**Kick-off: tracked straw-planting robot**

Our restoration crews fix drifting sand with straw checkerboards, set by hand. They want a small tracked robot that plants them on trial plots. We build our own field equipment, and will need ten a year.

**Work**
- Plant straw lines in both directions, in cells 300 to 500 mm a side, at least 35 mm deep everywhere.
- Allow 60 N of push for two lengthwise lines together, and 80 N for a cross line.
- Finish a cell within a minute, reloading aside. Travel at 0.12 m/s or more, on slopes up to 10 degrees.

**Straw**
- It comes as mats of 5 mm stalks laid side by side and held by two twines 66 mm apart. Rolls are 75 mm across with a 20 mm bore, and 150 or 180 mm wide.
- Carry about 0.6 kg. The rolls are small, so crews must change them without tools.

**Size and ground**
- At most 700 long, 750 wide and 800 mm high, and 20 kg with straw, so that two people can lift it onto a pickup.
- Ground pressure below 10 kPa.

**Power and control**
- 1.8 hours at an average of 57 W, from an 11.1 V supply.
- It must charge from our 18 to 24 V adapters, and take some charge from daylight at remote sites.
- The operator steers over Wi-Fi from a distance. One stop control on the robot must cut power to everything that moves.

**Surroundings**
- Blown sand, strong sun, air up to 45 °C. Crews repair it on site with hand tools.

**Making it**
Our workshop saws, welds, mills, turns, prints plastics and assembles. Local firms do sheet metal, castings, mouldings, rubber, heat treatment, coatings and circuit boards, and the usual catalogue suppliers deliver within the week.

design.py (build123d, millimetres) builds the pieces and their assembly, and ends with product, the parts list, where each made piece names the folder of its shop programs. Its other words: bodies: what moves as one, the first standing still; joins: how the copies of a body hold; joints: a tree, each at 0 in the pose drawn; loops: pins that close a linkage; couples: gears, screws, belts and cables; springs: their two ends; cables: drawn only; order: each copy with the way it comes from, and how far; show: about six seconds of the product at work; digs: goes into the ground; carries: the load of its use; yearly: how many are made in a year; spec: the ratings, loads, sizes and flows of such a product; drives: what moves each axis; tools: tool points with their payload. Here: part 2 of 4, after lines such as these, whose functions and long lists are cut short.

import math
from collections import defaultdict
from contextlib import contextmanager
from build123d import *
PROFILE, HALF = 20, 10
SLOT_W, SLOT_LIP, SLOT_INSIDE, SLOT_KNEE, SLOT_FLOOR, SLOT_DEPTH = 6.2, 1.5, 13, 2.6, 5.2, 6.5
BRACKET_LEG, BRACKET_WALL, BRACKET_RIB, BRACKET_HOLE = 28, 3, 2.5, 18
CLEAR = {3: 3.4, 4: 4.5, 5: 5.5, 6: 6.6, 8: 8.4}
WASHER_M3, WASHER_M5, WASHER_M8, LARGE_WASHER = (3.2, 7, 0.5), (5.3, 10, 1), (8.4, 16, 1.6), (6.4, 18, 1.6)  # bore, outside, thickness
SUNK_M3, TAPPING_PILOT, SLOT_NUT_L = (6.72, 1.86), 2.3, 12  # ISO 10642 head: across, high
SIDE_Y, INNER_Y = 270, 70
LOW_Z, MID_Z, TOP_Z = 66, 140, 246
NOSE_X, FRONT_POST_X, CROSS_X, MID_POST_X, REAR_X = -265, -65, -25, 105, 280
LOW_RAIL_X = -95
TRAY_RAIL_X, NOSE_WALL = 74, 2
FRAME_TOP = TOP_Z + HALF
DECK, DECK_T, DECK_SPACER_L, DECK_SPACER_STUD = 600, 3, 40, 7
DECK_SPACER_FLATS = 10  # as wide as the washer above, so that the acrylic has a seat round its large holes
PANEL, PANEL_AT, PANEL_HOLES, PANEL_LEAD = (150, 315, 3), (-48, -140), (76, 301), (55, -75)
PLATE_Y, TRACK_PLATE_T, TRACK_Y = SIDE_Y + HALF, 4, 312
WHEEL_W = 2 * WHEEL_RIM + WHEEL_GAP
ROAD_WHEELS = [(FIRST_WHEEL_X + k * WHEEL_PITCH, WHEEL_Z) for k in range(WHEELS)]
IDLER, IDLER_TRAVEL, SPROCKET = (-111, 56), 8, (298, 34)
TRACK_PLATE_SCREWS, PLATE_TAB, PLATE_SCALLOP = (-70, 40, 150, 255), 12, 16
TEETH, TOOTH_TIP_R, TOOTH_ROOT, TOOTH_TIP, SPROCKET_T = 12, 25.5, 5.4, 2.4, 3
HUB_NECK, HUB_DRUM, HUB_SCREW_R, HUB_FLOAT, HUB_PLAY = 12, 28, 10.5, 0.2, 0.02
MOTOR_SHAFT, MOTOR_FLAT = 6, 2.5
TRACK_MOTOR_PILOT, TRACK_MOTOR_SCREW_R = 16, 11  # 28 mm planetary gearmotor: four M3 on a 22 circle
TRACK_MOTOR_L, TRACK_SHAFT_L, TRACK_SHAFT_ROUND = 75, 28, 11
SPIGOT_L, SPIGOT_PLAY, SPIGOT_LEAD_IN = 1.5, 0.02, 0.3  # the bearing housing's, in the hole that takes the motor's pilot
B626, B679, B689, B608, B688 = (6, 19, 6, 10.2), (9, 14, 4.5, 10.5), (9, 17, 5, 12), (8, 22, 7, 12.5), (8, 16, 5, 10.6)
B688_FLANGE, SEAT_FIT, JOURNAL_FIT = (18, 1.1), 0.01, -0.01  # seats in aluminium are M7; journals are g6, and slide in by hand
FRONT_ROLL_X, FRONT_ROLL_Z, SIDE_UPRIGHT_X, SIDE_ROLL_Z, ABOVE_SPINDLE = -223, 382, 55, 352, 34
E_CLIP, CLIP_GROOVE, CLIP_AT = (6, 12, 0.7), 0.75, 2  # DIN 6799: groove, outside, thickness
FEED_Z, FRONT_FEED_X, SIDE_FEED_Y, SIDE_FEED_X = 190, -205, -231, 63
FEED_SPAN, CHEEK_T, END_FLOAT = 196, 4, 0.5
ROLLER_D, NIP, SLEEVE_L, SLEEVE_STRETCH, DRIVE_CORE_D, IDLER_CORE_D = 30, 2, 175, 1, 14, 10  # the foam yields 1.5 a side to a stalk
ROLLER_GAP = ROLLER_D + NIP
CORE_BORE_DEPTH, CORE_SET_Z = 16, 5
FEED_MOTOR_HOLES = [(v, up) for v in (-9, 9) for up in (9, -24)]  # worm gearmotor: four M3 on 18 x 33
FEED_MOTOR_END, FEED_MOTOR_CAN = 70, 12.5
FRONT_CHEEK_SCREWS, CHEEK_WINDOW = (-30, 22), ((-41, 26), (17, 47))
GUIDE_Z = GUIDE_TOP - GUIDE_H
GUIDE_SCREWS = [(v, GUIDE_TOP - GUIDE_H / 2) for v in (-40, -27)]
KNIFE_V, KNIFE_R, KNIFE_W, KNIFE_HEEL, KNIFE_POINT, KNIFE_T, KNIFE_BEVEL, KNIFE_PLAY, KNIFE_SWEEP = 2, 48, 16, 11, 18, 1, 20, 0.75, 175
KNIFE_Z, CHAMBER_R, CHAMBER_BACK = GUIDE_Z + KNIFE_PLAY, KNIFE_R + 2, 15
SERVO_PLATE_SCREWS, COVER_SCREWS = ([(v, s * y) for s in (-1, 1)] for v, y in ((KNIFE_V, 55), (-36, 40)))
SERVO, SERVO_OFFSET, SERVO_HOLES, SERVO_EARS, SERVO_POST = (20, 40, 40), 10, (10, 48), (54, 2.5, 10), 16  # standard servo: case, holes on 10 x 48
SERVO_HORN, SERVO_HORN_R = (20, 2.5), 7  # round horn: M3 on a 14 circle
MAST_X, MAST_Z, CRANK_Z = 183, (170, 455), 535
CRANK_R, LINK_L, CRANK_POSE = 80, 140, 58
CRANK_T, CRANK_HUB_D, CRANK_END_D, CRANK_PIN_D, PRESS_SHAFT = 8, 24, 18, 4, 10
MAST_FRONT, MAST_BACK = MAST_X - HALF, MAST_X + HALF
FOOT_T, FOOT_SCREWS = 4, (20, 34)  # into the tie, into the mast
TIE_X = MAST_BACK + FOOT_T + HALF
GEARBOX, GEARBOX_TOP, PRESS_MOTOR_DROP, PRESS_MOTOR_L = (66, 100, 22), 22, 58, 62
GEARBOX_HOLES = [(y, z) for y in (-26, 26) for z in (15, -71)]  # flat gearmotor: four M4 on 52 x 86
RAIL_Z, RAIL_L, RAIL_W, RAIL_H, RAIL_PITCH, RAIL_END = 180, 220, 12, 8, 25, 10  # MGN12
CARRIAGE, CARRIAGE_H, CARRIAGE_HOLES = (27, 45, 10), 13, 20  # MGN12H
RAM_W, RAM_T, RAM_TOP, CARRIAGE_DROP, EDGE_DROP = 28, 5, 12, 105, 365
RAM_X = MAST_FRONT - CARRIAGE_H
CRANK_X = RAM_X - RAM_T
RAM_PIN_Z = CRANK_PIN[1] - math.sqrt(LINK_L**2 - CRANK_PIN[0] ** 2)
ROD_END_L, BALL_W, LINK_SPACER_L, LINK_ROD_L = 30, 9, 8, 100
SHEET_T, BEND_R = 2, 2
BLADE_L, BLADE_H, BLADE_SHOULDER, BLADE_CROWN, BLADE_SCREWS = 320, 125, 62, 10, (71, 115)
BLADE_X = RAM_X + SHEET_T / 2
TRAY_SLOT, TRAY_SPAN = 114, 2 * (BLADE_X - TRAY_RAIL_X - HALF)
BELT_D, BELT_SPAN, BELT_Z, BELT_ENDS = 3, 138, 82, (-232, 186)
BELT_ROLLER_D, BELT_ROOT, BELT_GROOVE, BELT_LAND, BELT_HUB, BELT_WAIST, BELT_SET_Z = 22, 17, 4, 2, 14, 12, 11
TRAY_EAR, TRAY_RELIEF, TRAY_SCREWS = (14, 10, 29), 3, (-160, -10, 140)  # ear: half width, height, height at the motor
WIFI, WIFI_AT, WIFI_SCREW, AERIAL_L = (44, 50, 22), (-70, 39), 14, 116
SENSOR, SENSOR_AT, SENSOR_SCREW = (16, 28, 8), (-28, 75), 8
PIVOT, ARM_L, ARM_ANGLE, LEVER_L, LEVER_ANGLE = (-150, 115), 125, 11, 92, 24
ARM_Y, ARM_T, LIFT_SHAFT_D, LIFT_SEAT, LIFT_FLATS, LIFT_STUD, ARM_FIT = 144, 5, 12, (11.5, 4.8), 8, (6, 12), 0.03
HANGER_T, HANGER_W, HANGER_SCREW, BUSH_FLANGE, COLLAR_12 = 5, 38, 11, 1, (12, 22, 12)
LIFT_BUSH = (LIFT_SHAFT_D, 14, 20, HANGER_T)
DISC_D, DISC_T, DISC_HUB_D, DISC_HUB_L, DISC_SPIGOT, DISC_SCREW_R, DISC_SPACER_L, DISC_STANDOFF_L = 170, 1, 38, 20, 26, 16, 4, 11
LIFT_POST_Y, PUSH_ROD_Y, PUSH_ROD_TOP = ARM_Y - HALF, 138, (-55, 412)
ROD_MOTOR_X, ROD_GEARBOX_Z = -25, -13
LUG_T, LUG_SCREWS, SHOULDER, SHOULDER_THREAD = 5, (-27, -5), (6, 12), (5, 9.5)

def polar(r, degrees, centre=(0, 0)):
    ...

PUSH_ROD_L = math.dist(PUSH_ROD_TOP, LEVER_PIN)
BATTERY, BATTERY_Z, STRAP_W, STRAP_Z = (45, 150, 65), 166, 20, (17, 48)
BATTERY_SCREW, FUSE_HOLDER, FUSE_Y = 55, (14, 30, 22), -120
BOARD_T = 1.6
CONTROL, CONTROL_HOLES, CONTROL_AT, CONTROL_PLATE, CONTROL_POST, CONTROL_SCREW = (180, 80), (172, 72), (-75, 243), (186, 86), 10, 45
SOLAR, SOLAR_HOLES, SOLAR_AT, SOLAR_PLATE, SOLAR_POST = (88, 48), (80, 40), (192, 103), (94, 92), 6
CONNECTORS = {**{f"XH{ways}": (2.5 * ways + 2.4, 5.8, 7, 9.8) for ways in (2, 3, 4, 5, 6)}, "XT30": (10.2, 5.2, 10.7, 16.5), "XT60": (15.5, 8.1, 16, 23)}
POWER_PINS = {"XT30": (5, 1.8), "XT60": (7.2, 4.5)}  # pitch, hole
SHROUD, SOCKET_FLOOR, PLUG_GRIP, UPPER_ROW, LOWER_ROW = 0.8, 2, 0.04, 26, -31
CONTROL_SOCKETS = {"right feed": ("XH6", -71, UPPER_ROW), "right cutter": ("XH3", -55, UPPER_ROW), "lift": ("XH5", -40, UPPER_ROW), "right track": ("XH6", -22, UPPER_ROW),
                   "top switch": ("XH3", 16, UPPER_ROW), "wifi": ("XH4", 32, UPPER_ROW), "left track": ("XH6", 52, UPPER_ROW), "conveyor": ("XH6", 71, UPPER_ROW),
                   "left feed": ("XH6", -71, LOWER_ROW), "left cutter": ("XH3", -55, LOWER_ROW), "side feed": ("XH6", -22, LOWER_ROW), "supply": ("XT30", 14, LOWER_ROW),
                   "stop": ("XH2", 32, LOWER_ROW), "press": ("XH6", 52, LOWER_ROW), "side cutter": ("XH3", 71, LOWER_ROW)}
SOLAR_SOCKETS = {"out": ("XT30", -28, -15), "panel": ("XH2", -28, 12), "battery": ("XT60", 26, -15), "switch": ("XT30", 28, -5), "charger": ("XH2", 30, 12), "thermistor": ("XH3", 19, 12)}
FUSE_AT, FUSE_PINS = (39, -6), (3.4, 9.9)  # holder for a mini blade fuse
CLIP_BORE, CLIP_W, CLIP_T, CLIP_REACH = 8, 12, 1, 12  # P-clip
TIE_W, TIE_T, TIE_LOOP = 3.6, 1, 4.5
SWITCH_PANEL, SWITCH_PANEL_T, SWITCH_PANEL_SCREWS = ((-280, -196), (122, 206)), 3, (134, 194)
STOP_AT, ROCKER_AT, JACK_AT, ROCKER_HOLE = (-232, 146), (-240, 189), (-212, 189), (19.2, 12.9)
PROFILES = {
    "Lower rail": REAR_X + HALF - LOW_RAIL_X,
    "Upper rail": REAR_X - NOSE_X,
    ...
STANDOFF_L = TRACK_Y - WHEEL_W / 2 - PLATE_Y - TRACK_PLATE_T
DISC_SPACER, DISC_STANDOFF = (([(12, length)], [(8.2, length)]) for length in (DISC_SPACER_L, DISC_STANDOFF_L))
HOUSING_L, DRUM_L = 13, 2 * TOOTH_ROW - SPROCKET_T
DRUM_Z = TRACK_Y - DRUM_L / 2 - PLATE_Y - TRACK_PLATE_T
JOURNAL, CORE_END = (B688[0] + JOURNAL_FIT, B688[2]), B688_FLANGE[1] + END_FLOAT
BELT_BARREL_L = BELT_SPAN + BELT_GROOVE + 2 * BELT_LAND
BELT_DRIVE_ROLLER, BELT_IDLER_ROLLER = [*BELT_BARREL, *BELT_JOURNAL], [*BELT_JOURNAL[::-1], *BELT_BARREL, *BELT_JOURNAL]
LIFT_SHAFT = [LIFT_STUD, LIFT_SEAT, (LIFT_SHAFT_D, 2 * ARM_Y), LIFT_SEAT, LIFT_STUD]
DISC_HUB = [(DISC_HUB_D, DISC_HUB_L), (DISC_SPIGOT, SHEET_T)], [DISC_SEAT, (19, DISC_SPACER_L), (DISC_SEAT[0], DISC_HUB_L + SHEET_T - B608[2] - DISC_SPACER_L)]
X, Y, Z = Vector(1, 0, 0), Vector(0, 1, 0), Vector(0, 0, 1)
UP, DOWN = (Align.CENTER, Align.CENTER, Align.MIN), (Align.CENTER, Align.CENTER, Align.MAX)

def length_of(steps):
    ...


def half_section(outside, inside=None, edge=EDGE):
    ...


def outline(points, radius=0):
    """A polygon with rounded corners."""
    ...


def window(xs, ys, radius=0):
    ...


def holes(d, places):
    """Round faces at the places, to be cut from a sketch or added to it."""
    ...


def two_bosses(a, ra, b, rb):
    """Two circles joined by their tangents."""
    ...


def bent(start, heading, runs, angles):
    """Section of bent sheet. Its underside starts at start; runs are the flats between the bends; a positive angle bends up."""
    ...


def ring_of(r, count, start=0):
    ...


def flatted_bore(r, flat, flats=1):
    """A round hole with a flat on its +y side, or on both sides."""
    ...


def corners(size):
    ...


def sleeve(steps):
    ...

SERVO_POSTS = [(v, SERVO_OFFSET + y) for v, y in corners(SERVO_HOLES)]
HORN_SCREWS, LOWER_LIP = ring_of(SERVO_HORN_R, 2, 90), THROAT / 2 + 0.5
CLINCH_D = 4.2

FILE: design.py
# ---------------------------------------------------------------- disc lift

def make_hanger():
    """About the lift shaft."""
    top, w = FRAME_TOP - PIVOT[1], HANGER_W / 2
    with BuildPart() as part:
        with BuildSketch():
            add(outline([(-14, -14), (14, -14), (w, top - PROFILE), (w, top), (-w, top), (-w, top - PROFILE)], 6))
            Circle(LIFT_BUSH[1] / 2, mode=Mode.SUBTRACT)
            add(holes(CLEAR[5], [(s * HANGER_SCREW, top - HALF) for s in (-1, 1)]), mode=Mode.SUBTRACT)
            with Locations((0, top / 2 - 3)):
                SlotOverall(92, 18, rotation=90, mode=Mode.SUBTRACT)
        extrude(amount=HANGER_T)
    return part.part


def make_lift_shaft():
    with BuildPart() as part:
        revolve(half_section(LIFT_SHAFT), Axis.Z)
        for z in (LIFT_STUD[1], length_of(LIFT_SHAFT[:3])):  # two flats drive each arm; the studs are M6
            with Locations([(0, s * (LIFT_FLATS / 2 + 2), z) for s in (-1, 1)]):
                Box(LIFT_SHAFT_D, 4, LIFT_SEAT[1], align=UP, mode=Mode.SUBTRACT)
    return part.part


ARM_SEAT = ((LIFT_SEAT[0] - ARM_FIT) / 2, (LIFT_FLATS - ARM_FIT) / 2, 2)


def disc_arm(seat):
    pin = polar(LEVER_L, LEVER_ANGLE - ARM_ANGLE)
    with BuildSketch() as shape:
        add(outline([(-13, -13), (ARM_L + 11, -10), (ARM_L + 11, 10), (pin[0], pin[1] + 10), (-13, 13)], 8))
        add(seat, mode=Mode.SUBTRACT)
        add(holes(CLEAR[8], [(ARM_L, 0)]), mode=Mode.SUBTRACT)
        add(holes(5, [pin]), mode=Mode.SUBTRACT)  # M5
        with Locations(Location((ARM_L / 2, 4), 5)):
            SlotOverall(60, 14, mode=Mode.SUBTRACT)
    return shape.sketch


def make_disc_arm():
    """About the lift shaft, along the line to the disc's axle. Its seat is broached tight on the shaft's flats, so that both discs run at one depth."""
    with BuildPart() as part:
        extrude(disc_arm(flatted_bore(*ARM_SEAT)), ARM_T)
    return part.part


def make_disc_hub():
    with BuildPart() as part:
        revolve(half_section(*DISC_HUB), Axis.Z)
        with Locations(Plane.XY.offset(DISC_HUB_L)):
            with PolarLocations(DISC_SCREW_R, 4):  # M3
                Hole(3 / 2, 8)
    return part.part


def make_disc_spacer():
    return sleeve(DISC_SPACER)


def make_disc_standoff():
    return sleeve(DISC_STANDOFF)


def make_disc():
    """Blunt, so that the straw folds without breaking."""
    with BuildPart() as part:
        with BuildSketch():
            Circle(DISC_D / 2)
            Circle(DISC_SPIGOT / 2 + 0.1, mode=Mode.SUBTRACT)
            add(holes(CLEAR[3], ring_of(DISC_SCREW_R, 4)), mode=Mode.SUBTRACT)
        extrude(amount=DISC_T)
    return part.part


def make_push_rod_lug():
    """About the push rod's upper pin."""
    post = CROSS_X - PUSH_ROD_TOP[0]
    with BuildPart() as part:
        with BuildSketch():
            add(outline([(-9, -9), (post - HALF, -9), (post - HALF, LUG_SCREWS[0] - 9), (post + HALF, LUG_SCREWS[0] - 9), (post + HALF, 9), (-9, 9)], 4))
            Circle(5 / 2, mode=Mode.SUBTRACT)  # M5
            add(holes(CLEAR[5], [(post, z) for z in LUG_SCREWS]), mode=Mode.SUBTRACT)
        extrude(amount=LUG_T)
    return part.part


# ---------------------------------------------------------------- electrics

BATTERY_DROP = TOP_Z - HALF - BATTERY_Z
BATTERY_RUNS = (BATTERY[0] - BEND_R, BATTERY_DROP - SHEET_T - 2 * BEND_R, PROFILE - BEND_R - 2)  # shelf, back, flange


def make_battery_tray():
    """It hangs under the rear top rail, where the battery's weight does most to hold the tail down against the press. Origin under the shelf's front edge."""
    with BuildPart() as part:
        with BuildSketch(Plane.XZ):
            add(bent((0, 0), 0, BATTERY_RUNS, (90, -90)))
        extrude(amount=BATTERY[1] / 2, both=True)
        with Locations([(BATTERY[0] + SHEET_T + HALF, s * BATTERY_SCREW, BATTERY_DROP + SHEET_T) for s in (-1, 1)]):
            Hole(CLEAR[5] / 2, SHEET_T)
    return part.part


CONTROL_SCREWS = [(s * CONTROL_SCREW, TOP_Z - CONTROL_AT[1]) for s in (-1, 1)]
SOLAR_SCREWS = [(0, z - SOLAR_AT[1]) for z in (LOW_Z, MID_Z)]
CONTROL_POSTS, SOLAR_POSTS = corners(CONTROL_HOLES) + [(0, s * CONTROL_HOLES[1] / 2) for s in (-1, 1)], corners(SOLAR_HOLES)


def board_plate(size, posts, screws):
    with BuildPart() as part:
        with BuildSketch():
            RectangleRounded(*size, 4)
            add(holes(CLINCH_D, posts), mode=Mode.SUBTRACT)  # self-clinching standoffs M3
            add(holes(CLEAR[5], screws), mode=Mode.SUBTRACT)
        extrude(amount=SHEET_T)
    return part.part


def make_control_plate():
    return board_plate(CONTROL_PLATE, CONTROL_POSTS, CONTROL_SCREWS)


def make_solar_plate():
    return board_plate(SOLAR_PLATE, SOLAR_POSTS, SOLAR_SCREWS)


def bare_board(size, posts, sockets, pins=()):
    with BuildPart() as part:
        with BuildSketch():
            Rectangle(*size)
            add(holes(3.2, posts) + holes(1.8, pins), mode=Mode.SUBTRACT)
            for kind, u, v in sockets.values():
                if kind in POWER_PINS:
                    pitch, d = POWER_PINS[kind]
                    add(holes(d, [(u + s * pitch / 2, v) for s in (-1, 1)]), mode=Mode.SUBTRACT)
        extrude(amount=BOARD_T)
    return part.part


def make_control_board():
    return bare_board(CONTROL, CONTROL_POSTS, CONTROL_SOCKETS)


def make_solar_board():
    return bare_board(SOLAR, SOLAR_POSTS, SOLAR_SOCKETS, [(FUSE_AT[0] + u, FUSE_AT[1] + v) for u, v in corners(FUSE_PINS)])


def make_switch_panel():
    """About the stop button."""
    with BuildPart() as part:
        with BuildSketch():
            with Locations((-STOP_AT[0], -STOP_AT[1])):
                add(window(*SWITCH_PANEL, 4))
                add(holes(CLEAR[5], [(-SIDE_Y, z) for z in SWITCH_PANEL_SCREWS]) + holes(16.2, [STOP_AT]) + holes(8.2, [JACK_AT]), mode=Mode.SUBTRACT)
                with Locations(ROCKER_AT):
                    Rectangle(*ROCKER_HOLE, mode=Mode.SUBTRACT)
        extrude(amount=SWITCH_PANEL_T)
    return part.part


# ---------------------------------------------------------------- bought parts

def shank(d, length):
    tip = min(0.12 * d, 0.6)
    return [(0, -length), (d / 2 - tip, -length), (d / 2, tip - length), (d / 2, 0)]


def make_button_screw(d, length):
    head, high, key = {3: (5.7, 1.65, 2), 4: (7.6, 2.2, 2.5), 5: (9.5, 2.75, 3)}[d]
    with BuildPart() as part:
        with BuildSketch(Plane.XZ):
            with BuildLine():
                Polyline((0.3 * head, high), (0, high), *shank(d, length), (head / 2, 0), (head / 2, 0.15 * high))
                RadiusArc((head / 2, 0.15 * high), (0.3 * head, high), -0.6 * head)
            make_face()
        revolve(axis=Axis.Z)
        with BuildSketch(Plane.XY.offset(high)):
            RegularPolygon(key / 2, 6, major_radius=False)
        extrude(amount=-0.6 * high, mode=Mode.SUBTRACT)
    return part.part


def make_cap_screw(d, length):
    head, key = {3: (5.5, 2.5), 6: (10, 5), 8: (13, 6)}[d]
    with BuildPart() as part:
        with BuildSketch(Plane.XZ):
            Polygon(*shank(d, length), (head / 2, 0), (head / 2, 0.9 * d), (head / 2 - 0.1 * d, d), (0, d), align=None)
        revolve(axis=Axis.Z)
        with BuildSketch(Plane.XY.offset(d)):
            RegularPolygon(key / 2, 6, major_radius=False)
        extrude(amount=-0.55 * d, mode=Mode.SUBTRACT)
    return part.part


def make_sunk_screw(length):
    with BuildPart() as part:
        with BuildSketch(Plane.XZ):
            Polygon(*shank(3, length)[:-1], (3 / 2, -SUNK_M3[1]), (SUNK_M3[0] / 2, 0), (0, 0), align=None)
        revolve(axis=Axis.Z)
        with BuildSketch():
            RegularPolygon(2 / 2, 6, major_radius=False)
        extrude(amount=-1.3, mode=Mode.SUBTRACT)
    return part.part


def make_set_screw(d, length):
    with BuildPart() as part:
        with BuildSketch(Plane.XZ):
            Polygon(*shank(d, length), (0, 0), align=None)
        revolve(axis=Axis.Z)
        with BuildSketch():
            RegularPolygon(d / 4, 6, major_radius=False)
        extrude(amount=-0.39 * length, mode=Mode.SUBTRACT)
    return part.part


def make_tapping_screw(length):
    with BuildPart() as part:
        with BuildSketch(Plane.XZ):
            Polygon((0, -length), (0.3, -length), (1.45, 2.3 - length), (1.45, 0), (2.75, 0), (2.75, 1.4), (1.8, 2.4), (0, 2.4), align=None)
        revolve(axis=Axis.Z)
        with BuildSketch(Plane.XY.offset(2.4)):
            Rectangle(3, 0.7)
            Rectangle(0.7, 3)
        extrude(amount=-1.3, mode=Mode.SUBTRACT)
    return part.part


def make_shoulder_screw():
    """Origin at the shoulder, the thread below it."""
    with BuildPart() as part:
        Cylinder(SHOULDER_THREAD[0] / 2, SHOULDER_THREAD[1], align=DOWN)
        Cylinder(SHOULDER[0] / 2 - 0.02, SHOULDER[1], align=UP)
        with Locations((0, 0, SHOULDER[1])):
            Cylinder(10 / 2, 4.5, align=UP)
        with BuildSketch(Plane.XY.offset(SHOULDER[1] + 4.5)):
            RegularPolygon(3 / 2, 6, major_radius=False)
        extrude(amount=-2.5, mode=Mode.SUBTRACT)
    return part.part


def make_nut(d, flats, high, collar=0):
    with BuildPart() as part:
        with BuildSketch():
            RegularPolygon(flats / 2, 6, major_radius=False)
        extrude(amount=high)
        if collar:
            Cylinder(0.47 * flats, high + collar, align=UP)
        Hole(d / 2)
    return part.part


def make_ring(bore, outside, high):
    with BuildPart() as part:
        Cylinder(outside / 2, high, align=UP)
        Hole(bore / 2)
    return part.part


def make_e_clip():
    with BuildPart() as part:
        with BuildSketch():
            Circle(E_CLIP[1] / 2)
            Circle(E_CLIP[0] / 2, mode=Mode.SUBTRACT)
            add(window((-2.6, 2.6), (0, E_CLIP[1])), mode=Mode.SUBTRACT)
        extrude(amount=E_CLIP[2])
    return part.part


def make_deck_spacer():
    with BuildPart() as part:
        with BuildSketch():
            RegularPolygon(DECK_SPACER_FLATS / 2, 6, major_radius=False)
        extrude(amount=DECK_SPACER_L)
        Cylinder(5 / 2, DECK_SPACER_STUD, align=DOWN)
        with Locations((0, 0, DECK_SPACER_L)):
            Hole(5 / 2, 10)
    return part.part


def make_pin(d, length):
    with BuildPart() as part:
        Cylinder(d / 2, length, align=UP)
        chamfer(part.edges().filter_by(GeomType.CIRCLE), 0.1 * d)
    return part.part


def make_threaded_rod():
    with BuildPart() as part:
        Cylinder(6 / 2, LINK_ROD_L, align=DOWN)
    return part.part


def make_inner_ring(bearing, race=False):
    with BuildPart() as part:
        add(make_ring(bearing[0], bearing[3], bearing[2]))
        if race:
            with Locations((0, 0, bearing[2] / 2)):
                Torus(bearing[3] / 2 + 0.6, 1.03, mode=Mode.SUBTRACT)
    return part.part


def make_outer_ring(bearing, flange=None, race=False):
    with BuildPart() as part:
        Cylinder(bearing[1] / 2, bearing[2], align=UP)
        if flange:
            Cylinder(flange[0] / 2, flange[1], align=UP)
        Hole(bearing[3] / 2 + 0.1)
        if race:  # the row of balls
            with Locations((0, 0, bearing[2] / 2)):
                Torus(bearing[3] / 2 + 0.6, 1)
        with BuildSketch(Plane.XY, Plane.XY.offset(bearing[2])):  # the seals lie back from the faces
            Circle(bearing[1] / 2 - 1.2)
        extrude(amount=0.3, both=True, mode=Mode.SUBTRACT)
    return part.part


def make_collar(size, screw):
    with BuildPart() as part:
        Cylinder(size[1] / 2, size[2], align=UP)
        Hole(size[0] / 2 + 0.01)
        with BuildSketch(Plane.YZ):
            add(holes(screw, [(0, size[2] / 2)]))
        extrude(amount=size[1], mode=Mode.SUBTRACT)
    return part.part


def make_bush(bore, outside, flange, length):
    with BuildPart() as part:
        Cylinder(outside / 2 + 0.03, length, align=DOWN)  # oversize as sold
        Cylinder(flange / 2, BUSH_FLANGE, align=UP)
        Hole(bore / 2 + 0.04)
    return part.part


def make_corner_bracket():
    leg, wall = BRACKET_LEG, BRACKET_WALL
    with BuildPart() as part:
        with BuildSketch(Plane.XZ):
            Polygon((0, 0), (leg, 0), (leg, wall), (wall, leg), (0, leg), align=None)
        extrude(amount=HALF, both=True)
        with Locations((wall, 0, wall)):
            Box(leg, PROFILE - 2 * BRACKET_RIB, leg, align=(Align.MIN, Align.CENTER, Align.MIN), mode=Mode.SUBTRACT)
        with Locations((BRACKET_HOLE, 0, 0), Plane.YZ.shift_origin((0, 0, BRACKET_HOLE))):
            Cylinder(CLEAR[5] / 2, 2 * wall, mode=Mode.SUBTRACT)
    return part.part


def make_slot_nut(d):
    """Origin in the profile's face; it slides along x and bears under the slot's lips. A sprung ball keeps it where it is put, also in an upright."""
    half = [(2.9, -0.8), (2.9, -SLOT_LIP), (5, -SLOT_LIP), (5, -3.2), (3.2, -5.2)]
    with BuildPart() as part:
        with BuildSketch(Plane.YZ):
            add(outline(half + [(-y, z) for y, z in half[::-1]]))
        extrude(amount=SLOT_NUT_L / 2, both=True)
        Cylinder(d / 2, 12, mode=Mode.SUBTRACT)
        with Locations((4.2, 0, 1.2 - SLOT_DEPTH)):
            Sphere(1.2)
    return part.part


def flatted_shaft(length, flat_from):
    with BuildPart() as part:
        with Locations((0, 0, -4)):
            Cylinder(MOTOR_SHAFT / 2, length + 4, align=UP)
        chamfer(part.edges().sort_by(Axis.Z)[-1], 0.4)
        with Locations((0, MOTOR_FLAT + 1, flat_from)):
            Box(MOTOR_SHAFT, 2, length, align=UP, mode=Mode.SUBTRACT)
    return part.part


def make_track_motor():
    with BuildPart() as part:
        revolve(half_section([(26, 10), (27.6, 33), (28, 32)]).moved(Pos(0, 0, -TRACK_MOTOR_L)), Axis.Z)  # encoder, motor, gearbox
        with PolarLocations(TRACK_MOTOR_SCREW_R, 4, 45):
            Hole(3 / 2, 7.5)
        Cylinder(TRACK_MOTOR_PILOT / 2, 2, align=UP)
        Cylinder(MOTOR_SHAFT / 2 + 0.03, 8.2, mode=Mode.SUBTRACT)
    return part.part


def make_track_motor_shaft():
    with BuildPart() as part:
        add(flatted_shaft(TRACK_SHAFT_L, TRACK_SHAFT_ROUND))
        with Locations((0, 0, TRACK_SHAFT_L)):  # M3, for the hub's end screw
            Hole(3 / 2, 9)
    return part.part


def make_feed_motor():
    with BuildPart() as part:
        extrude(window((-16, 16), (-31, 15), 3), -2 * FEED_MOTOR_CAN)
        with BuildSketch(Plane.XZ):
            add(holes(24.4, [(0, -FEED_MOTOR_CAN)]))
        extrude(amount=FEED_MOTOR_END - 8)
        with BuildSketch(Plane.XZ):  # encoder cap
            add(holes(22, [(0, -FEED_MOTOR_CAN)]))
        extrude(amount=FEED_MOTOR_END)
        with Locations((0, 0, -2 * FEED_MOTOR_CAN)):  # the worm wheel's housing
            Cylinder(12, 1.5, align=DOWN)
            with Locations([(v, up) for v in (-12, 12) for up in (11, -27)]):  # the cover's screws
                Cylinder(2.2, 1.2, align=DOWN)
        with Locations(FEED_MOTOR_HOLES):
            Hole(3 / 2, 6.5)
        Cylinder(MOTOR_SHAFT / 2 + 0.03, 8.2, mode=Mode.SUBTRACT)
    return part.part


def make_feed_motor_shaft():
    return flatted_shaft(18.5, 6)


def make_servo():
    """About the face of its horn."""
    ears = GUIDE_Z - SERVO_POST - KNIFE_Z
    with BuildPart() as part:
        with BuildSketch(Plane((0, SERVO_OFFSET, ears + SERVO_EARS[2]))):
            RectangleRounded(*SERVO[:2], 1.5)
        extrude(amount=-SERVO[2])
        with BuildSketch(Plane((0, SERVO_OFFSET, ears))):
            RectangleRounded(SERVO[0] - 1, SERVO_EARS[0], 1.5)
            add(holes(CLEAR[3], corners(SERVO_HOLES)), mode=Mode.SUBTRACT)
        extrude(amount=-SERVO_EARS[1])
        Cylinder(6 / 2 + 0.03, 12.1, align=DOWN, mode=Mode.SUBTRACT)
    return part.part


def make_servo_horn():
    with BuildPart() as part:
        Cylinder(SERVO_HORN[0] / 2, SERVO_HORN[1], align=DOWN)
        Cylinder(9 / 2, 6, align=DOWN)
        Cylinder(6 / 2, 12, align=DOWN)
        with Locations(HORN_SCREWS):
            Hole(3 / 2, SERVO_HORN[1])
    return part.part


def make_belt():
    with BuildPart() as part:
        with BuildSketch(mode=Mode.PRIVATE) as loop:
            SlotCenterToCenter(BELT_ENDS[1] - BELT_ENDS[0], BELT_ROOT + BELT_D)
        path = loop.sketch.wire()
        with BuildSketch(Plane(path @ 0, z_dir=path % 0)):
            Circle(BELT_D / 2)
        sweep(path=path)
    return part.part


def make_press_motor():
    with BuildPart() as part:
        extrude(window((-GEARBOX[0] / 2, GEARBOX[0] / 2), (GEARBOX_TOP - GEARBOX[1], GEARBOX_TOP), 5), -GEARBOX[2])
        fillet(part.faces().sort_by(Axis.Z)[0].edges(), 2)
        with BuildSketch(Plane((0, GEARBOX_TOP - GEARBOX[1] / 2, -GEARBOX[2] / 2))):  # the seam of the case's halves
            Rectangle(GEARBOX[0] + 2, GEARBOX[1] + 2)
            RectangleRounded(GEARBOX[0] - 1, GEARBOX[1] - 1, 4.5, mode=Mode.SUBTRACT)
        extrude(amount=0.4, both=True, mode=Mode.SUBTRACT)
        with Locations((0, 0, -GEARBOX[2])):
            Cylinder(7, 2, align=DOWN)  # the output shaft's back bearing
            with Locations(GEARBOX_HOLES):  # the case's screws
                Cylinder(3.5, 2, align=DOWN)
            with Locations((0, -PRESS_MOTOR_DROP)):
                Cylinder(18, PRESS_MOTOR_L - 10, align=DOWN)
                Cylinder(15, PRESS_MOTOR_L, align=DOWN)  # encoder cap
        with Locations(GEARBOX_HOLES):
            Hole(4 / 2, 9)
        Cylinder(PRESS_SHAFT / 2 + 0.03, 24.2, mode=Mode.SUBTRACT)
    return part.part


def make_press_motor_shaft():
    reach = MAST_FRONT - CRANK_X
    with BuildPart() as part:
        with Locations((0, 0, -12)):
            Cylinder(PRESS_SHAFT / 2, reach + 12, align=UP)
        chamfer(part.edges().sort_by(Axis.Z)[-1], 0.5)
        with Locations(Plane.YZ.shift_origin((0, 0, reach - CRANK_T / 2))):
            Cylinder(CRANK_PIN_D / 2, 2 * PRESS_SHAFT, mode=Mode.SUBTRACT)
    return part.part


def make_rod_end():
    with BuildPart() as part:
        Cylinder(10, 6.8)
        with BuildSketch(Plane.YZ.offset(7)):
            Circle(5)
        extrude(amount=ROD_END_L - 7)
        with BuildSketch(Plane.YZ.offset(ROD_END_L)):
            RegularPolygon(5.5, 6, major_radius=False)
        extrude(amount=-5)
        with BuildSketch(Plane.YZ.offset(ROD_END_L)):
            Circle(6 / 2)
        extrude(amount=-14, mode=Mode.SUBTRACT)
        Sphere(6.4, mode=Mode.SUBTRACT)
    return part.part


def make_rod_end_ball():
    with BuildPart() as part:
        Sphere(6.35)
        Box(20, 20, BALL_W, mode=Mode.INTERSECT)
        Hole(6.02 / 2)
    return part.part


def make_guide_rail():
    with BuildPart() as part:
        Box(RAIL_W, RAIL_L, RAIL_H, align=(Align.CENTER, Align.MIN, Align.MIN))
        with Locations([(s * RAIL_W / 2, RAIL_L / 2, 5.5) for s in (-1, 1)]):  # raceways
            Box(2, RAIL_L, 2, mode=Mode.SUBTRACT)
        with Locations([(0, y, RAIL_H) for y in range(RAIL_END, RAIL_L, RAIL_PITCH)]):
            CounterBoreHole(3.5 / 2, 6 / 2, 4.5)
    return part.part


def make_guide_carriage():
    with BuildPart() as part:
        Box(*CARRIAGE, align=DOWN)
        with Locations((0, 0, RAIL_H - CARRIAGE_H + 0.05)):
            Box(RAIL_W + 0.1, CARRIAGE[1], RAIL_H, align=DOWN, mode=Mode.SUBTRACT)
        with Locations([(s * RAIL_W / 2, 0, 5.5 - CARRIAGE_H) for s in (-1, 1)]):  # rows of balls
            Box(1.9, CARRIAGE[1], 1.9)
        with Locations(corners((CARRIAGE_HOLES, CARRIAGE_HOLES))):
            Hole(3 / 2, 3.5)
    return part.part


def make_push_rod_case():
    """About its upper eye; the motor hangs beside the tube."""
    with BuildPart() as part:
        with BuildSketch(Plane.XY.offset(ROD_GEARBOX_Z)):
            add(two_bosses((ROD_MOTOR_X, 0), 14, (0, 0), 12))
        extrude(amount=-18)
        with Locations((ROD_MOTOR_X, 0, -31)):
            Cylinder(12.5, 61, align=DOWN)
        with Locations((0, 0, 6)):
            Cylinder(5, 20, align=DOWN)
        with BuildSketch(Plane.XY.offset(-31)):
            RectangleRounded(18, 18, 5)
        extrude(amount=31 + 18 - PUSH_ROD_L)
        with Locations((0, 0, -130)):
            Cylinder(5.05, PUSH_ROD_L, align=DOWN, mode=Mode.SUBTRACT)
        with Locations(Plane.XZ):
            Cylinder(SHOULDER[0] / 2 + 0.03, 12, mode=Mode.SUBTRACT)
    return part.part


def make_push_rod():
    """About its eye."""
    with BuildPart() as part:
        with Locations((0, 0, -6)):
            Cylinder(5, PUSH_ROD_L - 130 + 6, align=UP)
        with Locations(Plane.XZ):
            Cylinder(SHOULDER[0] / 2 + 0.03, 12, mode=Mode.SUBTRACT)
    return part.part


def make_solar_panel():
    with BuildPart() as part:
        with BuildSketch():
            RectangleRounded(*PANEL[:2], 4)
            add(holes(CLEAR[3], corners(PANEL_HOLES)), mode=Mode.SUBTRACT)
        extrude(amount=PANEL[2])
    return part.part


def make_battery():
    with BuildPart() as part:
        Box(*BATTERY, align=UP)
        fillet(part.edges().filter_by(Axis.Y), 4)
    return part.part


def make_battery_strap():
    """Round the battery and the back of its tray."""
    loop = lambda t: window((-BATTERY[0] / 2 - t, BATTERY[0] / 2 + SHEET_T + t), (-BATTERY[1] / 2 - t, BATTERY[1] / 2 + t), t)
    with BuildPart() as part:
        extrude(loop(1) - loop(0), STRAP_W / 2, both=True)
    return part.part


FUSE_EAR = FUSE_HOLDER[1] / 2 + 7


def make_battery_fuse():
    """An in-line holder with its cap; origin at the screw through its ear."""
    with BuildPart() as part:
        extrude(window((-FUSE_HOLDER[0] / 2, FUSE_HOLDER[0] / 2), (-6, FUSE_EAR), 3), 3)
        with Locations((0, FUSE_EAR)):
            Box(*FUSE_HOLDER, align=UP)
        fillet(part.faces().sort_by(Axis.Z)[-1].edges(), 2)
        Hole(CLEAR[5] / 2)
    return part.part


CLIP_EYE = (CLIP_REACH, CLIP_BORE / 2 + CLIP_T)


def make_cable_clip():
    """Origin under its screw; the leads run along x."""
    with BuildPart() as part:
        with BuildSketch(Plane.YZ):
            add(window((-CLIP_W / 2, CLIP_REACH), (0, 2 * CLIP_T)))
            add(holes(CLIP_BORE + 2 * CLIP_T, [CLIP_EYE]))
            add(holes(CLIP_BORE, [CLIP_EYE]), mode=Mode.SUBTRACT)
        extrude(amount=CLIP_W / 2, both=True)
        Hole(CLEAR[5] / 2)
    return part.part


def make_socket(kind):
    width, depth, high, _ = CONNECTORS[kind]
    with BuildPart() as part:
        Box(width, depth, high, align=UP)
        with BuildSketch(Plane.XY.offset(SOCKET_FLOOR)):
            Rectangle(width - 2 * SHROUD, depth - 2 * SHROUD)
            with Locations((0, depth / 2)):  # keyway
                Rectangle(1.6, 2 * SHROUD)
        extrude(amount=high, mode=Mode.SUBTRACT)
    return part.part


def make_plug(kind):
    width, depth, high, top = CONNECTORS[kind]
    with BuildPart() as part:
        with BuildSketch(Plane.XY.offset(SOCKET_FLOOR)):
            Rectangle(width - 2 * SHROUD + PLUG_GRIP, depth - 2 * SHROUD + PLUG_GRIP)
            with Locations((0, depth / 2 - SHROUD)):  # key
                Rectangle(1.4, 2 * SHROUD)
        extrude(amount=top - SOCKET_FLOOR)
        with Locations((0, 0, top)):  # grip
            Box(width, depth, 1, align=DOWN)
    return part.part


def make_cable_tie():
    """Round a profile, and the leads that lie on its +y face."""
    loop = lambda t: outline([(-HALF - t, -HALF - t), (HALF + t, -HALF - t), (HALF + t, HALF + TIE_LOOP + t), (-HALF - t, HALF + TIE_LOOP + t)], 1 + t)
    with BuildPart() as part:
        with BuildSketch():
            add(loop(TIE_T))
            with Locations((HALF + 2, -HALF + 4)):  # head
                Rectangle(4, 5)
            add(loop(0), mode=Mode.SUBTRACT)
        extrude(amount=TIE_W / 2, both=True)
    return part.part


def make_wifi_module():
    with BuildPart() as part:
        Box(*WIFI, align=UP)
        fillet(part.edges().filter_by(Axis.Z), 5)
        fillet(part.faces().sort_by(Axis.Z)[-1].edges(), 3)
        with BuildSketch(Plane.XZ.offset(-WIFI[1] / 2)):  # SMA socket
            add(holes(6.35, [(0, WIFI[2] / 2)]))
        extrude(amount=-6)
        with Locations((0, -WIFI_SCREW), (0, WIFI_SCREW)):
            Hole(3 / 2, 8.5)
    return part.part


def make_aerial():
    with BuildPart() as part:
        with BuildSketch(Plane.XZ):
            Polygon((0, 6), (6.35 / 2, 6), (6.35 / 2, 0), (5, 0), (5, 24), (4.5, 26), (3.5, AERIAL_L), (0, AERIAL_L), align=None)
        revolve(axis=Axis.Z)
        fillet(part.edges().filter_by(GeomType.CIRCLE).sort_by(Axis.Z)[-1], 2)
    return part.part


def make_top_switch():
    with BuildPart() as part:
        Box(*SENSOR, align=UP)
        fillet(part.edges().filter_by(Axis.Z), 2)
        with Locations((0, -SENSOR_SCREW), (0, SENSOR_SCREW)):
            Hole(3 / 2, 6.5)
    return part.part


def make_stop_button():
    with BuildPart() as part:
        Cylinder(16 / 2, 22, align=DOWN)
        Cylinder(10, 6, align=UP)
        Cylinder(6, 10, align=UP)
        with Locations((0, 0, 10)):
            Cylinder(16, 9, align=UP)
        fillet(part.edges().filter_by(GeomType.CIRCLE).sort_by(Axis.Z)[-1], 5)
    return part.part


def make_main_switch():
    with BuildPart() as part:
        Box(21, 15, 2, align=UP)
        Box(19, 12.7, 11, align=DOWN)
        Box(7.8, 4.8, 17, align=DOWN)
        with BuildSketch(Plane.XZ):
            Polygon((-8.3, 2), (8.3, 2), (8.3, 5), (0, 3), (-8.3, 3), align=None)
            Polygon((-9.5, -7), (9.5, -7), (10.1, -SWITCH_PANEL_T), (-10.1, -SWITCH_PANEL_T), align=None)  # barbs behind the panel
        extrude(amount=5, both=True)
    return part.part


def make_charging_socket():
    with BuildPart() as part:
        Cylinder(5, 2, align=UP)
        Cylinder(4, 8, align=DOWN)
        Cylinder(3.25, 13, align=DOWN)
        with Locations((0, 0, 2)):
            Hole(2.8, 9)
    return part.part


# ---------------------------------------------------------------- where the copies go, and in which order

places, bodies, joins, order = defaultdict(list), defaultdict(list, frame=[]), [], []
joints, couples, loops, drives, tools, springs = [], [], [], [], [], []
bench, slots = [order], {}


def at(point, z=Z, x=None):
    return Plane(Vector(point), x_dir=x or (Y if abs(Vector(z).X) > 0.9 else X), z_dir=z).location


def copy_of(piece, place, body="frame"):
    places[piece].append(place)
    name = f"{piece}-{len(places[piece])}"
    if body != "frame":
        bodies[body].append(name)
    return name


def step(names, way=None, travel=0, **more):
    bench[-1].append({"put": names, **({"from": list(way), "travel": travel} if way else {}), **more})


def put(piece, place, way=None, travel=30, body="frame", **more):
    name = copy_of(piece, place, body)
    step([name], way, travel, **more)
    return name


@contextmanager
def group(name, way=None, travel=0, **more):
    """What is put inside is built on the bench, and then brought in as one."""
    bench.append([])
    yield
    steps = bench.pop()
    bench[-1].append({"group": name, "steps": steps})
    step(["@" + name], way, travel, **more)


def screws(piece, seats, out, body="frame", travel=None):
    travel = travel or float(piece.rpartition("x")[2]) + 2
    names = [copy_of(piece, at(seat, out), body) for seat in seats]
    step(names, out, travel)
    return names


def profile(piece, start, along, way=Z, travel=30, x=None):
    """A length of profile; its slot nuts are slid in from the end before it is fitted."""
    name, nuts = f"{piece}-{len(places[piece]) + 1}", []
    with group(f"{name} with nuts", way, travel):
        put(piece, at(start, along, x))
        step(nuts, along, PROFILES[piece] + 10)
    slots[name] = (along, nuts)
    return name


def slot_screws(into, faces, out, grip, piece=None, d=5, travel=None):
    """Screws through grip into slot nuts under these points of a profile's face."""
    along, nuts = slots[into]
    nuts += [copy_of(f"Slot nut M{d}", at(face, out, along)) for face in faces]
    return screws(piece or f"Screw M5x{8 if grip <= 3 else 10}", [Vector(face) + out * grip for face in faces], out, travel=travel)


def corner(point, a, a_out, b, b_out):
    """A bracket between the face of a that looks toward a_out and the face of b that looks toward b_out. Without b, what it returns screws it to that later."""
    point, travel = Vector(point), BRACKET_LEG + 8
    put("Corner bracket", at(point, a_out, b_out), (a_out + b_out).normalized(), 10)
    slot_screws(a, [point + b_out * BRACKET_HOLE], a_out, BRACKET_WALL, travel=travel)
    screw_to = lambda other: slot_screws(other, [point + a_out * BRACKET_HOLE], b_out, BRACKET_WALL, travel=travel)
    return screw_to(b) if b else screw_to


def upright(a, b, v):
    """The place of an upright plate between the points a and b, with its x along v."""
    normal = v.cross(Z)
    return at(min(a, b, key=normal.dot), normal, v)


def hinge(name, point, axis, on="frame", **more):
    joints.append({"name": name, "type": "hinge", "on": on, "moves": name, "at": list(point), "axis": list(axis), **more})


def bearing(piece, place, way, inner, outer, pressed_into):
    rings = [copy_of(f"{piece} inner ring", place, inner), copy_of(f"{piece} outer ring", place, outer)]
    step(rings, way, 14)
    joins.append([rings[1], pressed_into, "press"])
    return rings[0]


def motor(piece, place, way, body):
    parts = [copy_of(piece, place), copy_of(f"{piece} shaft", place, body)]
    step(parts, way, 32)
    return parts


def bush(piece, place, way, pressed_into):
    joins.append([put(piece, place, way, 10), pressed_into, "press"])


def standoffs(length, spots, out, plate):
    for spot in spots:
        joins.append([put(f"Standoff M3x{length}", at(spot, out), -out, length + 2), plate, "press"])


SIDES = {"left": -1, "right": 1}
INSIDE_Y = SIDE_Y - HALF
UNDER_TOP, OVER_LOW = TOP_Z - HALF, LOW_Z + HALF

# Lower frame
lower = {-1: profile("Lower rail", (LOW_RAIL_X, -SIDE_Y, LOW_Z), X)}
low_cross = {x: profile("Cross rail", (x, -INSIDE_Y, LOW_Z), Y) for x in (TRAY_RAIL_X, REAR_X)}
lower[1] = profile("Lower rail", (LOW_RAIL_X, SIDE_Y, LOW_Z), X)
for s in SIDES.values():
    for x, rail in low_cross.items():
        corner((x - HALF, s * INSIDE_Y, LOW_Z), lower[s], Y * -s, rail, -X)

# Posts
front_post, rear_post, upper = {}, {}, {}
for s in SIDES.values():
    front_post[s] = profile("Post", (FRONT_POST_X, s * SIDE_Y, OVER_LOW), Z)
    corner((FRONT_POST_X + HALF, s * SIDE_Y, OVER_LOW), lower[s], Z, front_post[s], X)
    rear_post[s] = profile("Tall post" if s < 0 else "Rear post", (REAR_X, s * SIDE_Y, OVER_LOW), Z)
    corner((REAR_X, s * INSIDE_Y, OVER_LOW), low_cross[REAR_X], Z, rear_post[s], Y * -s)
with group("middle frame", -Y, 40):
    middle = profile("Middle rail", (MID_POST_X + HALF, -SIDE_Y, MID_Z), X)
    front_end, rear_end = (corner((x, -SIDE_Y, MID_Z - HALF), middle, -Z, None, inward) for x, inward in ((MID_POST_X + HALF, X), (REAR_X - HALF, -X)))
    short_post = profile("Short post", (MID_POST_X, -SIDE_Y, OVER_LOW), Z, -X)
    front_end(short_post)
rear_end(rear_post[-1])
corner((MID_POST_X - HALF, -SIDE_Y, OVER_LOW), lower[-1], Z, short_post, -X)

# Upper frame
SIDE_CHEEKS = ((SIDE_FEED_X, X), (SIDE_FEED_X + FEED_SPAN, -X))
for side, s in SIDES.items():
    front_end = corner((FRONT_POST_X + HALF, s * SIDE_Y, UNDER_TOP), front_post[s], X, None, -Z)
    with group(f"{side} upper rail", Y * s, 40):
        upper[s] = profile("Upper rail", (NOSE_X - HALF, s * SIDE_Y, TOP_Z), X)
        for x, inward in SIDE_CHEEKS if side == "left" else ():  # the side feed hangs from these
            corner((x, -SIDE_Y, UNDER_TOP), upper[s], -Z, None, inward)
    front_end(upper[s])
    corner((REAR_X - HALF, s * SIDE_Y, TOP_Z - s * HALF), upper[s], Z * -s, rear_post[s], -X)
top_cross = {CROSS_X: profile("Cross rail", (CROSS_X, -INSIDE_Y, TOP_Z), Y)}
front_inner, rear_inner, to_tie, to_rear = {}, {}, [], []
for side, s in SIDES.items():
    corner((CROSS_X + HALF, s * INSIDE_Y, TOP_Z), upper[s], Y * -s, top_cross[CROSS_X], X)
    inside, outside = s * (INNER_Y - HALF), s * (INNER_Y + HALF)
    with group(f"{side} front inner rail", Z, 30):  # the inner rails take their brackets on the bench, where a key reaches them
        front_inner[s] = profile("Front inner rail", (NOSE_X - HALF, s * INNER_Y, TOP_Z), X)
        rear_end = corner((CROSS_X - HALF, inside, TOP_Z), front_inner[s], Y * -s, None, -X)
    rear_end(top_cross[CROSS_X])
    with group(f"{side} rear inner rail", Z, 30):
        rear_inner[s] = profile("Rear inner rail", (CROSS_X + HALF, s * INNER_Y, TOP_Z), X)
        front_end = corner((CROSS_X + HALF, inside, TOP_Z), rear_inner[s], Y * -s, None, X)
        to_tie += [corner((TIE_X + k * HALF, inside, TOP_Z), rear_inner[s], Y * -s, None, X * k) for k in (-1, 1)]
        to_rear.append(corner((REAR_X - HALF, outside, TOP_Z), rear_inner[s], Y * s, None, -X))
    front_end(top_cross[CROSS_X])
FRONT_RAILS = {s * y: rails[s] for s in SIDES.values() for y, rails in ((SIDE_Y, upper), (INNER_Y, front_inner))}
put("Nose tie", at((NOSE_X - HALF, -PLATE_Y, UNDER_TOP), Y, X), -Z)
for y, rail in FRONT_RAILS.items():
    slot_screws(rail, [(NOSE_X, y, UNDER_TOP)], -Z, NOSE_WALL)

# The mast and its tie are joined on the bench; the rear cross rail closes the frame behind them
with group("mast", Z, 100):
    tie = profile("Mast tie", (TIE_X, HALF - INNER_Y, TOP_Z), Y)
    put("Mast foot", at((MAST_BACK, 0, TOP_Z), X), -X)
    slot_screws(tie, [(TIE_X - HALF, s * FOOT_SCREWS[0], TOP_Z) for s in (-1, 1)], -X, FOOT_T)
    mast = profile("Mast", (MAST_X, 0, MAST_Z[0]), Z, -X)
    slot_screws(mast, [(MAST_BACK, 0, TOP_Z + s * FOOT_SCREWS[1]) for s in (-1, 1)], X, FOOT_T)
for screw_to in to_tie:
    screw_to(tie)
top_cross[REAR_X] = profile("Cross rail", (REAR_X, -INSIDE_Y, TOP_Z), Y, X)
for s, screw_to in zip(SIDES.values(), to_rear):
    corner((REAR_X, s * INSIDE_Y, UNDER_TOP), top_cross[REAR_X], -Z, rear_post[s], Y * -s)
    screw_to(top_cross[REAR_X])

# Uprights for the rolls and the push rod
front_uprights = {}
for y, rail in FRONT_RAILS.items():
    front_uprights[y] = profile("Front upright", (FRONT_ROLL_X, y, FRAME_TOP), Z, x=Y)
    corner((FRONT_ROLL_X + HALF, y, FRAME_TOP), rail, Z, front_uprights[y], X)
side_upright = profile("Side upright", (SIDE_UPRIGHT_X, -SIDE_Y, FRAME_TOP), Z)
corner((SIDE_UPRIGHT_X + HALF, -SIDE_Y, FRAME_TOP), upper[-1], Z, side_upright, X)
lift_post = profile("Post", (CROSS_X, LIFT_POST_Y, FRAME_TOP), Z)
corner((CROSS_X, LIFT_POST_Y + HALF, FRAME_TOP), top_cross[CROSS_X], Z, lift_post, Y)
corner((CROSS_X, LIFT_POST_Y - HALF, FRAME_TOP), top_cross[CROSS_X], Z, lift_post, -Y)

# Track units
tracks = {}
for side, s in SIDES.items():
    out, face = Y * s, PLATE_Y + TRACK_PLATE_T
    point = lambda xz, y: Vector(xz[0], s * y, xz[1])
    sprocket, followers, toothed = f"{side} sprocket", [], []
    hinge(sprocket, point(SPROCKET, TRACK_Y), -Y)
    with group(f"{side} track unit", out, 100):
        put("Track plate", upright(point((0, 0), PLATE_Y), point((0, 0), face), X))
        parts = motor("Track motor", at(point(SPROCKET, PLATE_Y), out, X * -s), -out, sprocket)
        drives.append({"joint": sprocket, "by": parts, "rated": 1.2, "peak": 3, "speed": 360})
        with group(f"{side} bearing housing", out, 30):
            housing = put("Bearing housing", at(point(SPROCKET, face - SPIGOT_L), out))
            for piece, y, way in (("Spigot bearing", face, -out), ("Drive bearing", face + HOUSING_L - B689[2], out)):
                bearing(piece, at(point(SPROCKET, y), out), way, sprocket, "frame", housing)
        screws("Screw M3x22", [point(polar(TRACK_MOTOR_SCREW_R, 45 + 90 * k, SPROCKET), face + HOUSING_L) for k in range(4)], out)
        with group(sprocket, out, 30):
            put("Sprocket hub", at(point(SPROCKET, face), out, X * -s), body=sprocket)
            for way, y in ((-out, face + DRUM_Z), (out, face + DRUM_Z + DRUM_L)):
                toothed.append(put("Sprocket disc", at(point(SPROCKET, y), way, Z.cross(way)), way, 22, sprocket))
                screws("Sunk screw M3x8", [point(polar(HUB_SCREW_R, 30 + 120 * k, SPROCKET), y) + way * SPROCKET_T for k in range(3)], way, sprocket)
        shaft_end = point(SPROCKET, PLATE_Y + TRACK_SHAFT_L)
        put("Washer M3", at(shaft_end, out), out, 20, sprocket)
        screws("Cap screw M3x8", [shaft_end + out * WASHER_M3[2]], out, sprocket, 26)
        for k, centre in enumerate([IDLER, *ROAD_WHEELS]):
            body, y = f"{side} wheel {k}" if k else f"{side} idler", face + STANDOFF_L
            hinge(body, point(centre, TRACK_Y), -Y)
            with group(body, out, 30):
                wheel = put("Wheel", at(point(centre, y), out), body=body)
                bearing("Wheel bearing", at(point(centre, y), out), -out, "frame", body, wheel)
                put("Wheel spacer", at(point(centre, y + B626[2]), out), out, 30)
                bearing("Wheel bearing", at(point(centre, y + WHEEL_W - B626[2]), out), out, "frame", body, wheel)
                screws("Cap screw M6x60", [point(centre, y + WHEEL_W)], out)
                put("Wheel standoff" if k else "Idler standoff", at(point(centre, face), out), -out, 26)
            if centre == IDLER:  # it spans the slot
                put("Large washer M6", at(point(centre, PLATE_Y), -out), -out, 14)
            put("Locknut M6", at(point(centre, PLATE_Y - LARGE_WASHER[2] * (centre == IDLER)), -out), -out, 14)
            followers.append((body, wheel))
    slot_screws(lower[s], [point((x, LOW_Z), PLATE_Y) for x in TRACK_PLATE_SCREWS], out, TRACK_PLATE_T)
    tracks[s] = put("Track", at(point((0, 0), TRACK_Y), -Y), in_place="wound")
    couples += [{"follows": body, "drive": sprocket, "between": [wheel, toothed[k % 2]], "belt": tracks[s]} for k, (body, wheel) in enumerate(followers)]


plugs = {}


def board(name, centre, posts, post_l, sockets, rails):
    """A board on clinched standoffs, facing left, its plate's far face through centre."""
    spots = [centre + Vector(u, 0, v) for u, v in posts]
    with group(f"{name} plate", rails[0][2], 30):
        plate = put(f"{name} plate", at(centre, -Y))
        standoffs(post_l, spots, -Y, plate)
    for rail, face, out in rails:
        slot_screws(rail, [face], out, SHEET_T)
    seats = {use: (kind, centre + Vector(u, -post_l - BOARD_T, v)) for use, (kind, u, v) in sockets.items()}
    with group(f"{name} board", -Y, 30):
        bare = put(f"{name} board", at(centre - Y * post_l, -Y))
        fitted = [copy_of(f"Socket {kind}", at(seat, -Y)) for kind, seat in seats.values()]
        step(fitted, -Y, 10)
    screws("Screw M3x6", [spot - Y * (post_l + BOARD_T) for spot in spots], -Y)
    for socket, (use, (kind, seat)) in zip(fitted, seats.items()):  # a plug holds by its friction lock, and comes out by hand
        joins.extend([[socket, bare, "solder"], [put(f"Plug {kind}", at(seat, -Y), -Y, 20), socket, "press"]])
        plugs[use] = seat - Y * CONNECTORS[kind][3]


SOLAR_CENTRE, CONTROL_CENTRE = Vector(SOLAR_AT[0], SHEET_T - INSIDE_Y, SOLAR_AT[1]), Vector(CONTROL_AT[0], -PLATE_Y, CONTROL_AT[1])
board("Solar", SOLAR_CENTRE, SOLAR_POSTS, SOLAR_POST, SOLAR_SOCKETS, [(rail, (SOLAR_AT[0], -INSIDE_Y, z), Y) for rail, z in ((lower[-1], LOW_Z), (middle, MID_Z))])
board("Control", CONTROL_CENTRE, CONTROL_POSTS, CONTROL_POST, CONTROL_SOCKETS, [(upper[-1], (CONTROL_AT[0] + u, -PLATE_Y, TOP_Z), -Y) for u, _ in CONTROL_SCREWS])


servo_tails = {}


def cutter(name, kind, centre, v):
    """A mat guide with the knife that is shut in it."""
    place = at(centre, Z, v)
    point = lambda spot, z: (place * Pos(*spot, z)).position
    body, pivot, under = f"{name} cutter", place * Pos(KNIFE_V, 0, KNIFE_Z), GUIDE_Z - SHEET_T
    posts = [(KNIFE_V + a, b) for a, b in SERVO_POSTS]
    put(f"{kind} mat guide", place)
    with group(body, -Z, 12):
        plate = put("Servo plate", place * Pos(0, 0, under))
        standoffs(SERVO_POST, [point(spot, GUIDE_Z) for spot in posts], -Z, plate)
        parts = [copy_of("Servo", pivot), copy_of("Servo horn", pivot, body)]
        step(parts, -Z, 20)
        screws("Screw M3x8", [point(spot, GUIDE_Z - SERVO_POST - SERVO_EARS[1]) for spot in posts], -Z, travel=40)
        put("Knife", pivot, Z, 10, body)
        screws("Screw M3x4", [point((KNIFE_V + a, b), KNIFE_Z + KNIFE_T) for a, b in HORN_SCREWS], Z, body)
    screws("Tapping screw 2.9x9.5", [point(spot, under) for spot in SERVO_PLATE_SCREWS], -Z)
    put("Knife cover", place * Pos(0, 0, under), -Z, 10)
    if kind == "Side":
        under -= SHEET_T
        put("Chute", place * Pos(0, 0, under), -Z, 10)
    screws(f"Tapping screw 2.9x{13 if kind == 'Side' else 9.5}", [point(spot, under) for spot in COVER_SCREWS], -Z)
    hinge(body, pivot.position, Z, range=[0, KNIFE_SWEEP])
    drives.append({"joint": body, "by": parts, "rated": 1, "peak": 3, "speed": 270})
    servo_tails[name] = [point((KNIFE_V, SERVO_OFFSET - SERVO[1] / 2 - reach), GUIDE_Z - SERVO_POST - 25) for reach in (16, 0)]


def worm_drive(body, parts):
    drives.append({"joint": body, "by": parts, "rated": 0.4, "peak": 0.8, "speed": 570})


def feed_station(name, kind, origin, w, v, way):
    """origin: the driven roller's axis in the motor cheek's inner face; w runs along the rollers, v from the pinch roller to the driven one."""
    point = lambda along, spot=(0, 0): origin + w * along + v * spot[0] + Z * spot[1]
    driven, idler, idle, across, flange = f"{name} feed", f"{name} pinch roller", (-ROLLER_GAP, 0), Z.cross(w), B688_FLANGE[1]
    hinge(driven, origin, v.cross(Z))
    hinge(idler, point(0, idle), Z.cross(v))  # the mat turns it
    with group(f"{name} feed station", way, 100):
        cheek = put(f"{kind} motor cheek", upright(point(0), point(-CHEEK_T), v))
        bearing("Roller bearing", at(point(flange, idle), -w), w, idler, "frame", cheek)
        worm_drive(driven, motor("Feed motor", at(point(-CHEEK_T), w, across), -w, driven))
        screws("Screw M3x10", [point(0, spot) for spot in FEED_MOTOR_HOLES], w)
        for body, core, foam, start, spot in ((driven, "Drive core", "Roller sleeve", 1, (0, 0)), (idler, "Idler core", "Idler sleeve", CORE_END - JOURNAL[1], idle)):
            with group(body, w, 20):
                core = put(core, at(point(start, spot), w, across), body=body)
                joins.append([put(foam, at(point((FEED_SPAN - SLEEVE_L) / 2, spot), w), w, FEED_SPAN, body), core, "glue"])
        screws("Set screw M4x4", [point(1 + CORE_SET_Z, (0, MOTOR_FLAT + 4))], Z, driven)
        with group(f"{name} mat guide", w, 20):
            cutter(name, kind, point(FEED_SPAN / 2), v)
        screws("Tapping screw 2.9x13", [point(-CHEEK_T, spot) for spot in GUIDE_SCREWS], -w)
        with group(f"{name} end cheek", w, 15):  # its bearings slide onto the journals by hand
            cheek = put(f"{kind} end cheek", upright(point(FEED_SPAN), point(FEED_SPAN + CHEEK_T), v))
            for body, spot in ((driven, (0, 0)), (idler, idle)):
                bearing("Roller bearing", at(point(FEED_SPAN - flange, spot), w), -w, body, "frame", cheek)
        screws("Tapping screw 2.9x13", [point(FEED_SPAN + CHEEK_T, spot) for spot in GUIDE_SCREWS], w)


for side, s in SIDES.items():
    feed_station(side, "Front", Vector(FRONT_FEED_X, s * PLATE_Y, FEED_Z), Y * -s, X, -Z)
    for rail, y in ((upper[s], PLATE_Y), (front_inner[s], INNER_Y + HALF)):
        slot_screws(rail, [(FRONT_FEED_X + v, s * y, TOP_Z) for v in FRONT_CHEEK_SCREWS], Y * s, CHEEK_T)
feed_station("side", "Side", Vector(SIDE_FEED_X, SIDE_FEED_Y, FEED_Z), X, Y, Y)
for x, inward in SIDE_CHEEKS:
    screws("Screw M5x8", [Vector(x, -SIDE_Y, UNDER_TOP - BRACKET_HOLE) + inward * BRACKET_WALL], inward, travel=BRACKET_LEG + 8)

# Cross conveyor
FRONT_WEB, REAR_WEB = (BLADE_X + s * TRAY_SPAN / 2 for s in (-1, 1))
belt_axis = lambda x, end: Vector(x, BELT_ENDS[end], BELT_Z)
hinge("conveyor", belt_axis(REAR_WEB, 1), -X)
hinge("conveyor idler", belt_axis(REAR_WEB, 0), -X)
with group("front tray", X, 20):
    front_tray = put("Front tray", at((FRONT_WEB, 0, BELT_Z), X, Y))
    for end in (0, 1):
        bush("Belt bush", at(belt_axis(FRONT_WEB + SHEET_T, end), X), X, front_tray)
slot_screws(low_cross[TRAY_RAIL_X], [(FRONT_WEB, y, LOW_Z) for y in TRAY_SCREWS], X, SHEET_T)
with group("rear tray", path=[[5, 0, 0], [0, 0, -120]]):
    rear_tray = put("Rear tray", at((REAR_WEB, 0, BELT_Z), -X, -Y))
    bush("Belt bush", at(belt_axis(REAR_WEB - SHEET_T, 0), -X), -X, rear_tray)
    worm_drive("conveyor", motor("Feed motor", at(belt_axis(REAR_WEB, 1), -X, Y), X, "conveyor"))
    screws("Screw M3x8", [belt_axis(REAR_WEB - SHEET_T, 1) + (0, v, -up) for v, up in FEED_MOTOR_HOLES], -X)
    barrel_end = belt_axis(BLADE_X + BELT_BARREL_L / 2, 1)
    belt_rollers = [put("Belt idler roller", at(belt_axis(BLADE_X - length_of(BELT_IDLER_ROLLER) / 2, 0), X), -X, 10, "conveyor idler"),
                    put("Belt drive roller", at(barrel_end, -X, Y), -X, 20, "conveyor")]
    screws("Set screw M4x8", [barrel_end - X * BELT_SET_Z - Z * (MOTOR_FLAT + 8)], -Z, "conveyor")
slot_screws(low_cross[REAR_X], [(REAR_X, y, LOW_Z - HALF) for y in TRAY_SCREWS], -Z, SHEET_T)
belts = [put("Belt", at((BLADE_X + s * BELT_SPAN / 2, sum(BELT_ENDS) / 2, BELT_Z), X, Y), in_place="wound") for s in (-1, 1)]  # cut 6% short, and welded shut in place
couples.append({"follows": "conveyor idler", "drive": "conveyor", "between": belt_rollers, "belt": belts[0]})

# Guide rail, ram and blade
joints.append({"name": "ram", "type": "slide", "on": "frame", "moves": "ram", "at": [RAM_X, 0, RAM_PIN_Z - CARRIAGE_DROP], "axis": [0, 0, 1],
               "range": [CRANK_Z - LINK_L + s * CRANK_R - RAM_PIN_Z for s in (-1, 1)]})
CARRIAGE_CENTRE, EDGE_Z = Vector(RAM_X, 0, RAM_PIN_Z - CARRIAGE_DROP), RAM_PIN_Z - EDGE_DROP
step([copy_of("Guide rail", at((MAST_FRONT, 0, RAIL_Z), -X, -Y)), copy_of("Guide carriage", at(CARRIAGE_CENTRE, -X, -Y), "ram")], -X, 30)
for k in (0, 1, 5, 8):
    slot_screws(mast, [(MAST_FRONT, 0, RAIL_Z + RAIL_END + k * RAIL_PITCH)], -X, RAIL_H - 4.5, "Cap screw M3x8", 3, 20)
put("Ram", at((CRANK_X, 0, RAM_PIN_Z), X), -X, 30, "ram")
screws("Screw M3x8", [CARRIAGE_CENTRE + Vector(-RAM_T, y, z) for y, z in corners((CARRIAGE_HOLES, CARRIAGE_HOLES))], -X, "ram")
blade = put("Blade", at((RAM_X, 0, EDGE_Z), X), -Z, 130, "ram")
screws("Screw M4x6", [(RAM_X + SHEET_T, 0, EDGE_Z + z) for z in BLADE_SCREWS], X, "ram")
tools.append({"on": blade, "at": [BLADE_X, 0, EDGE_Z], "payload_kg": 0})

# Disc lift
hinge("disc arms", (PIVOT[0], 0, PIVOT[1]), Y, range=[0, 2 * LEVER_ANGLE + 0.5])
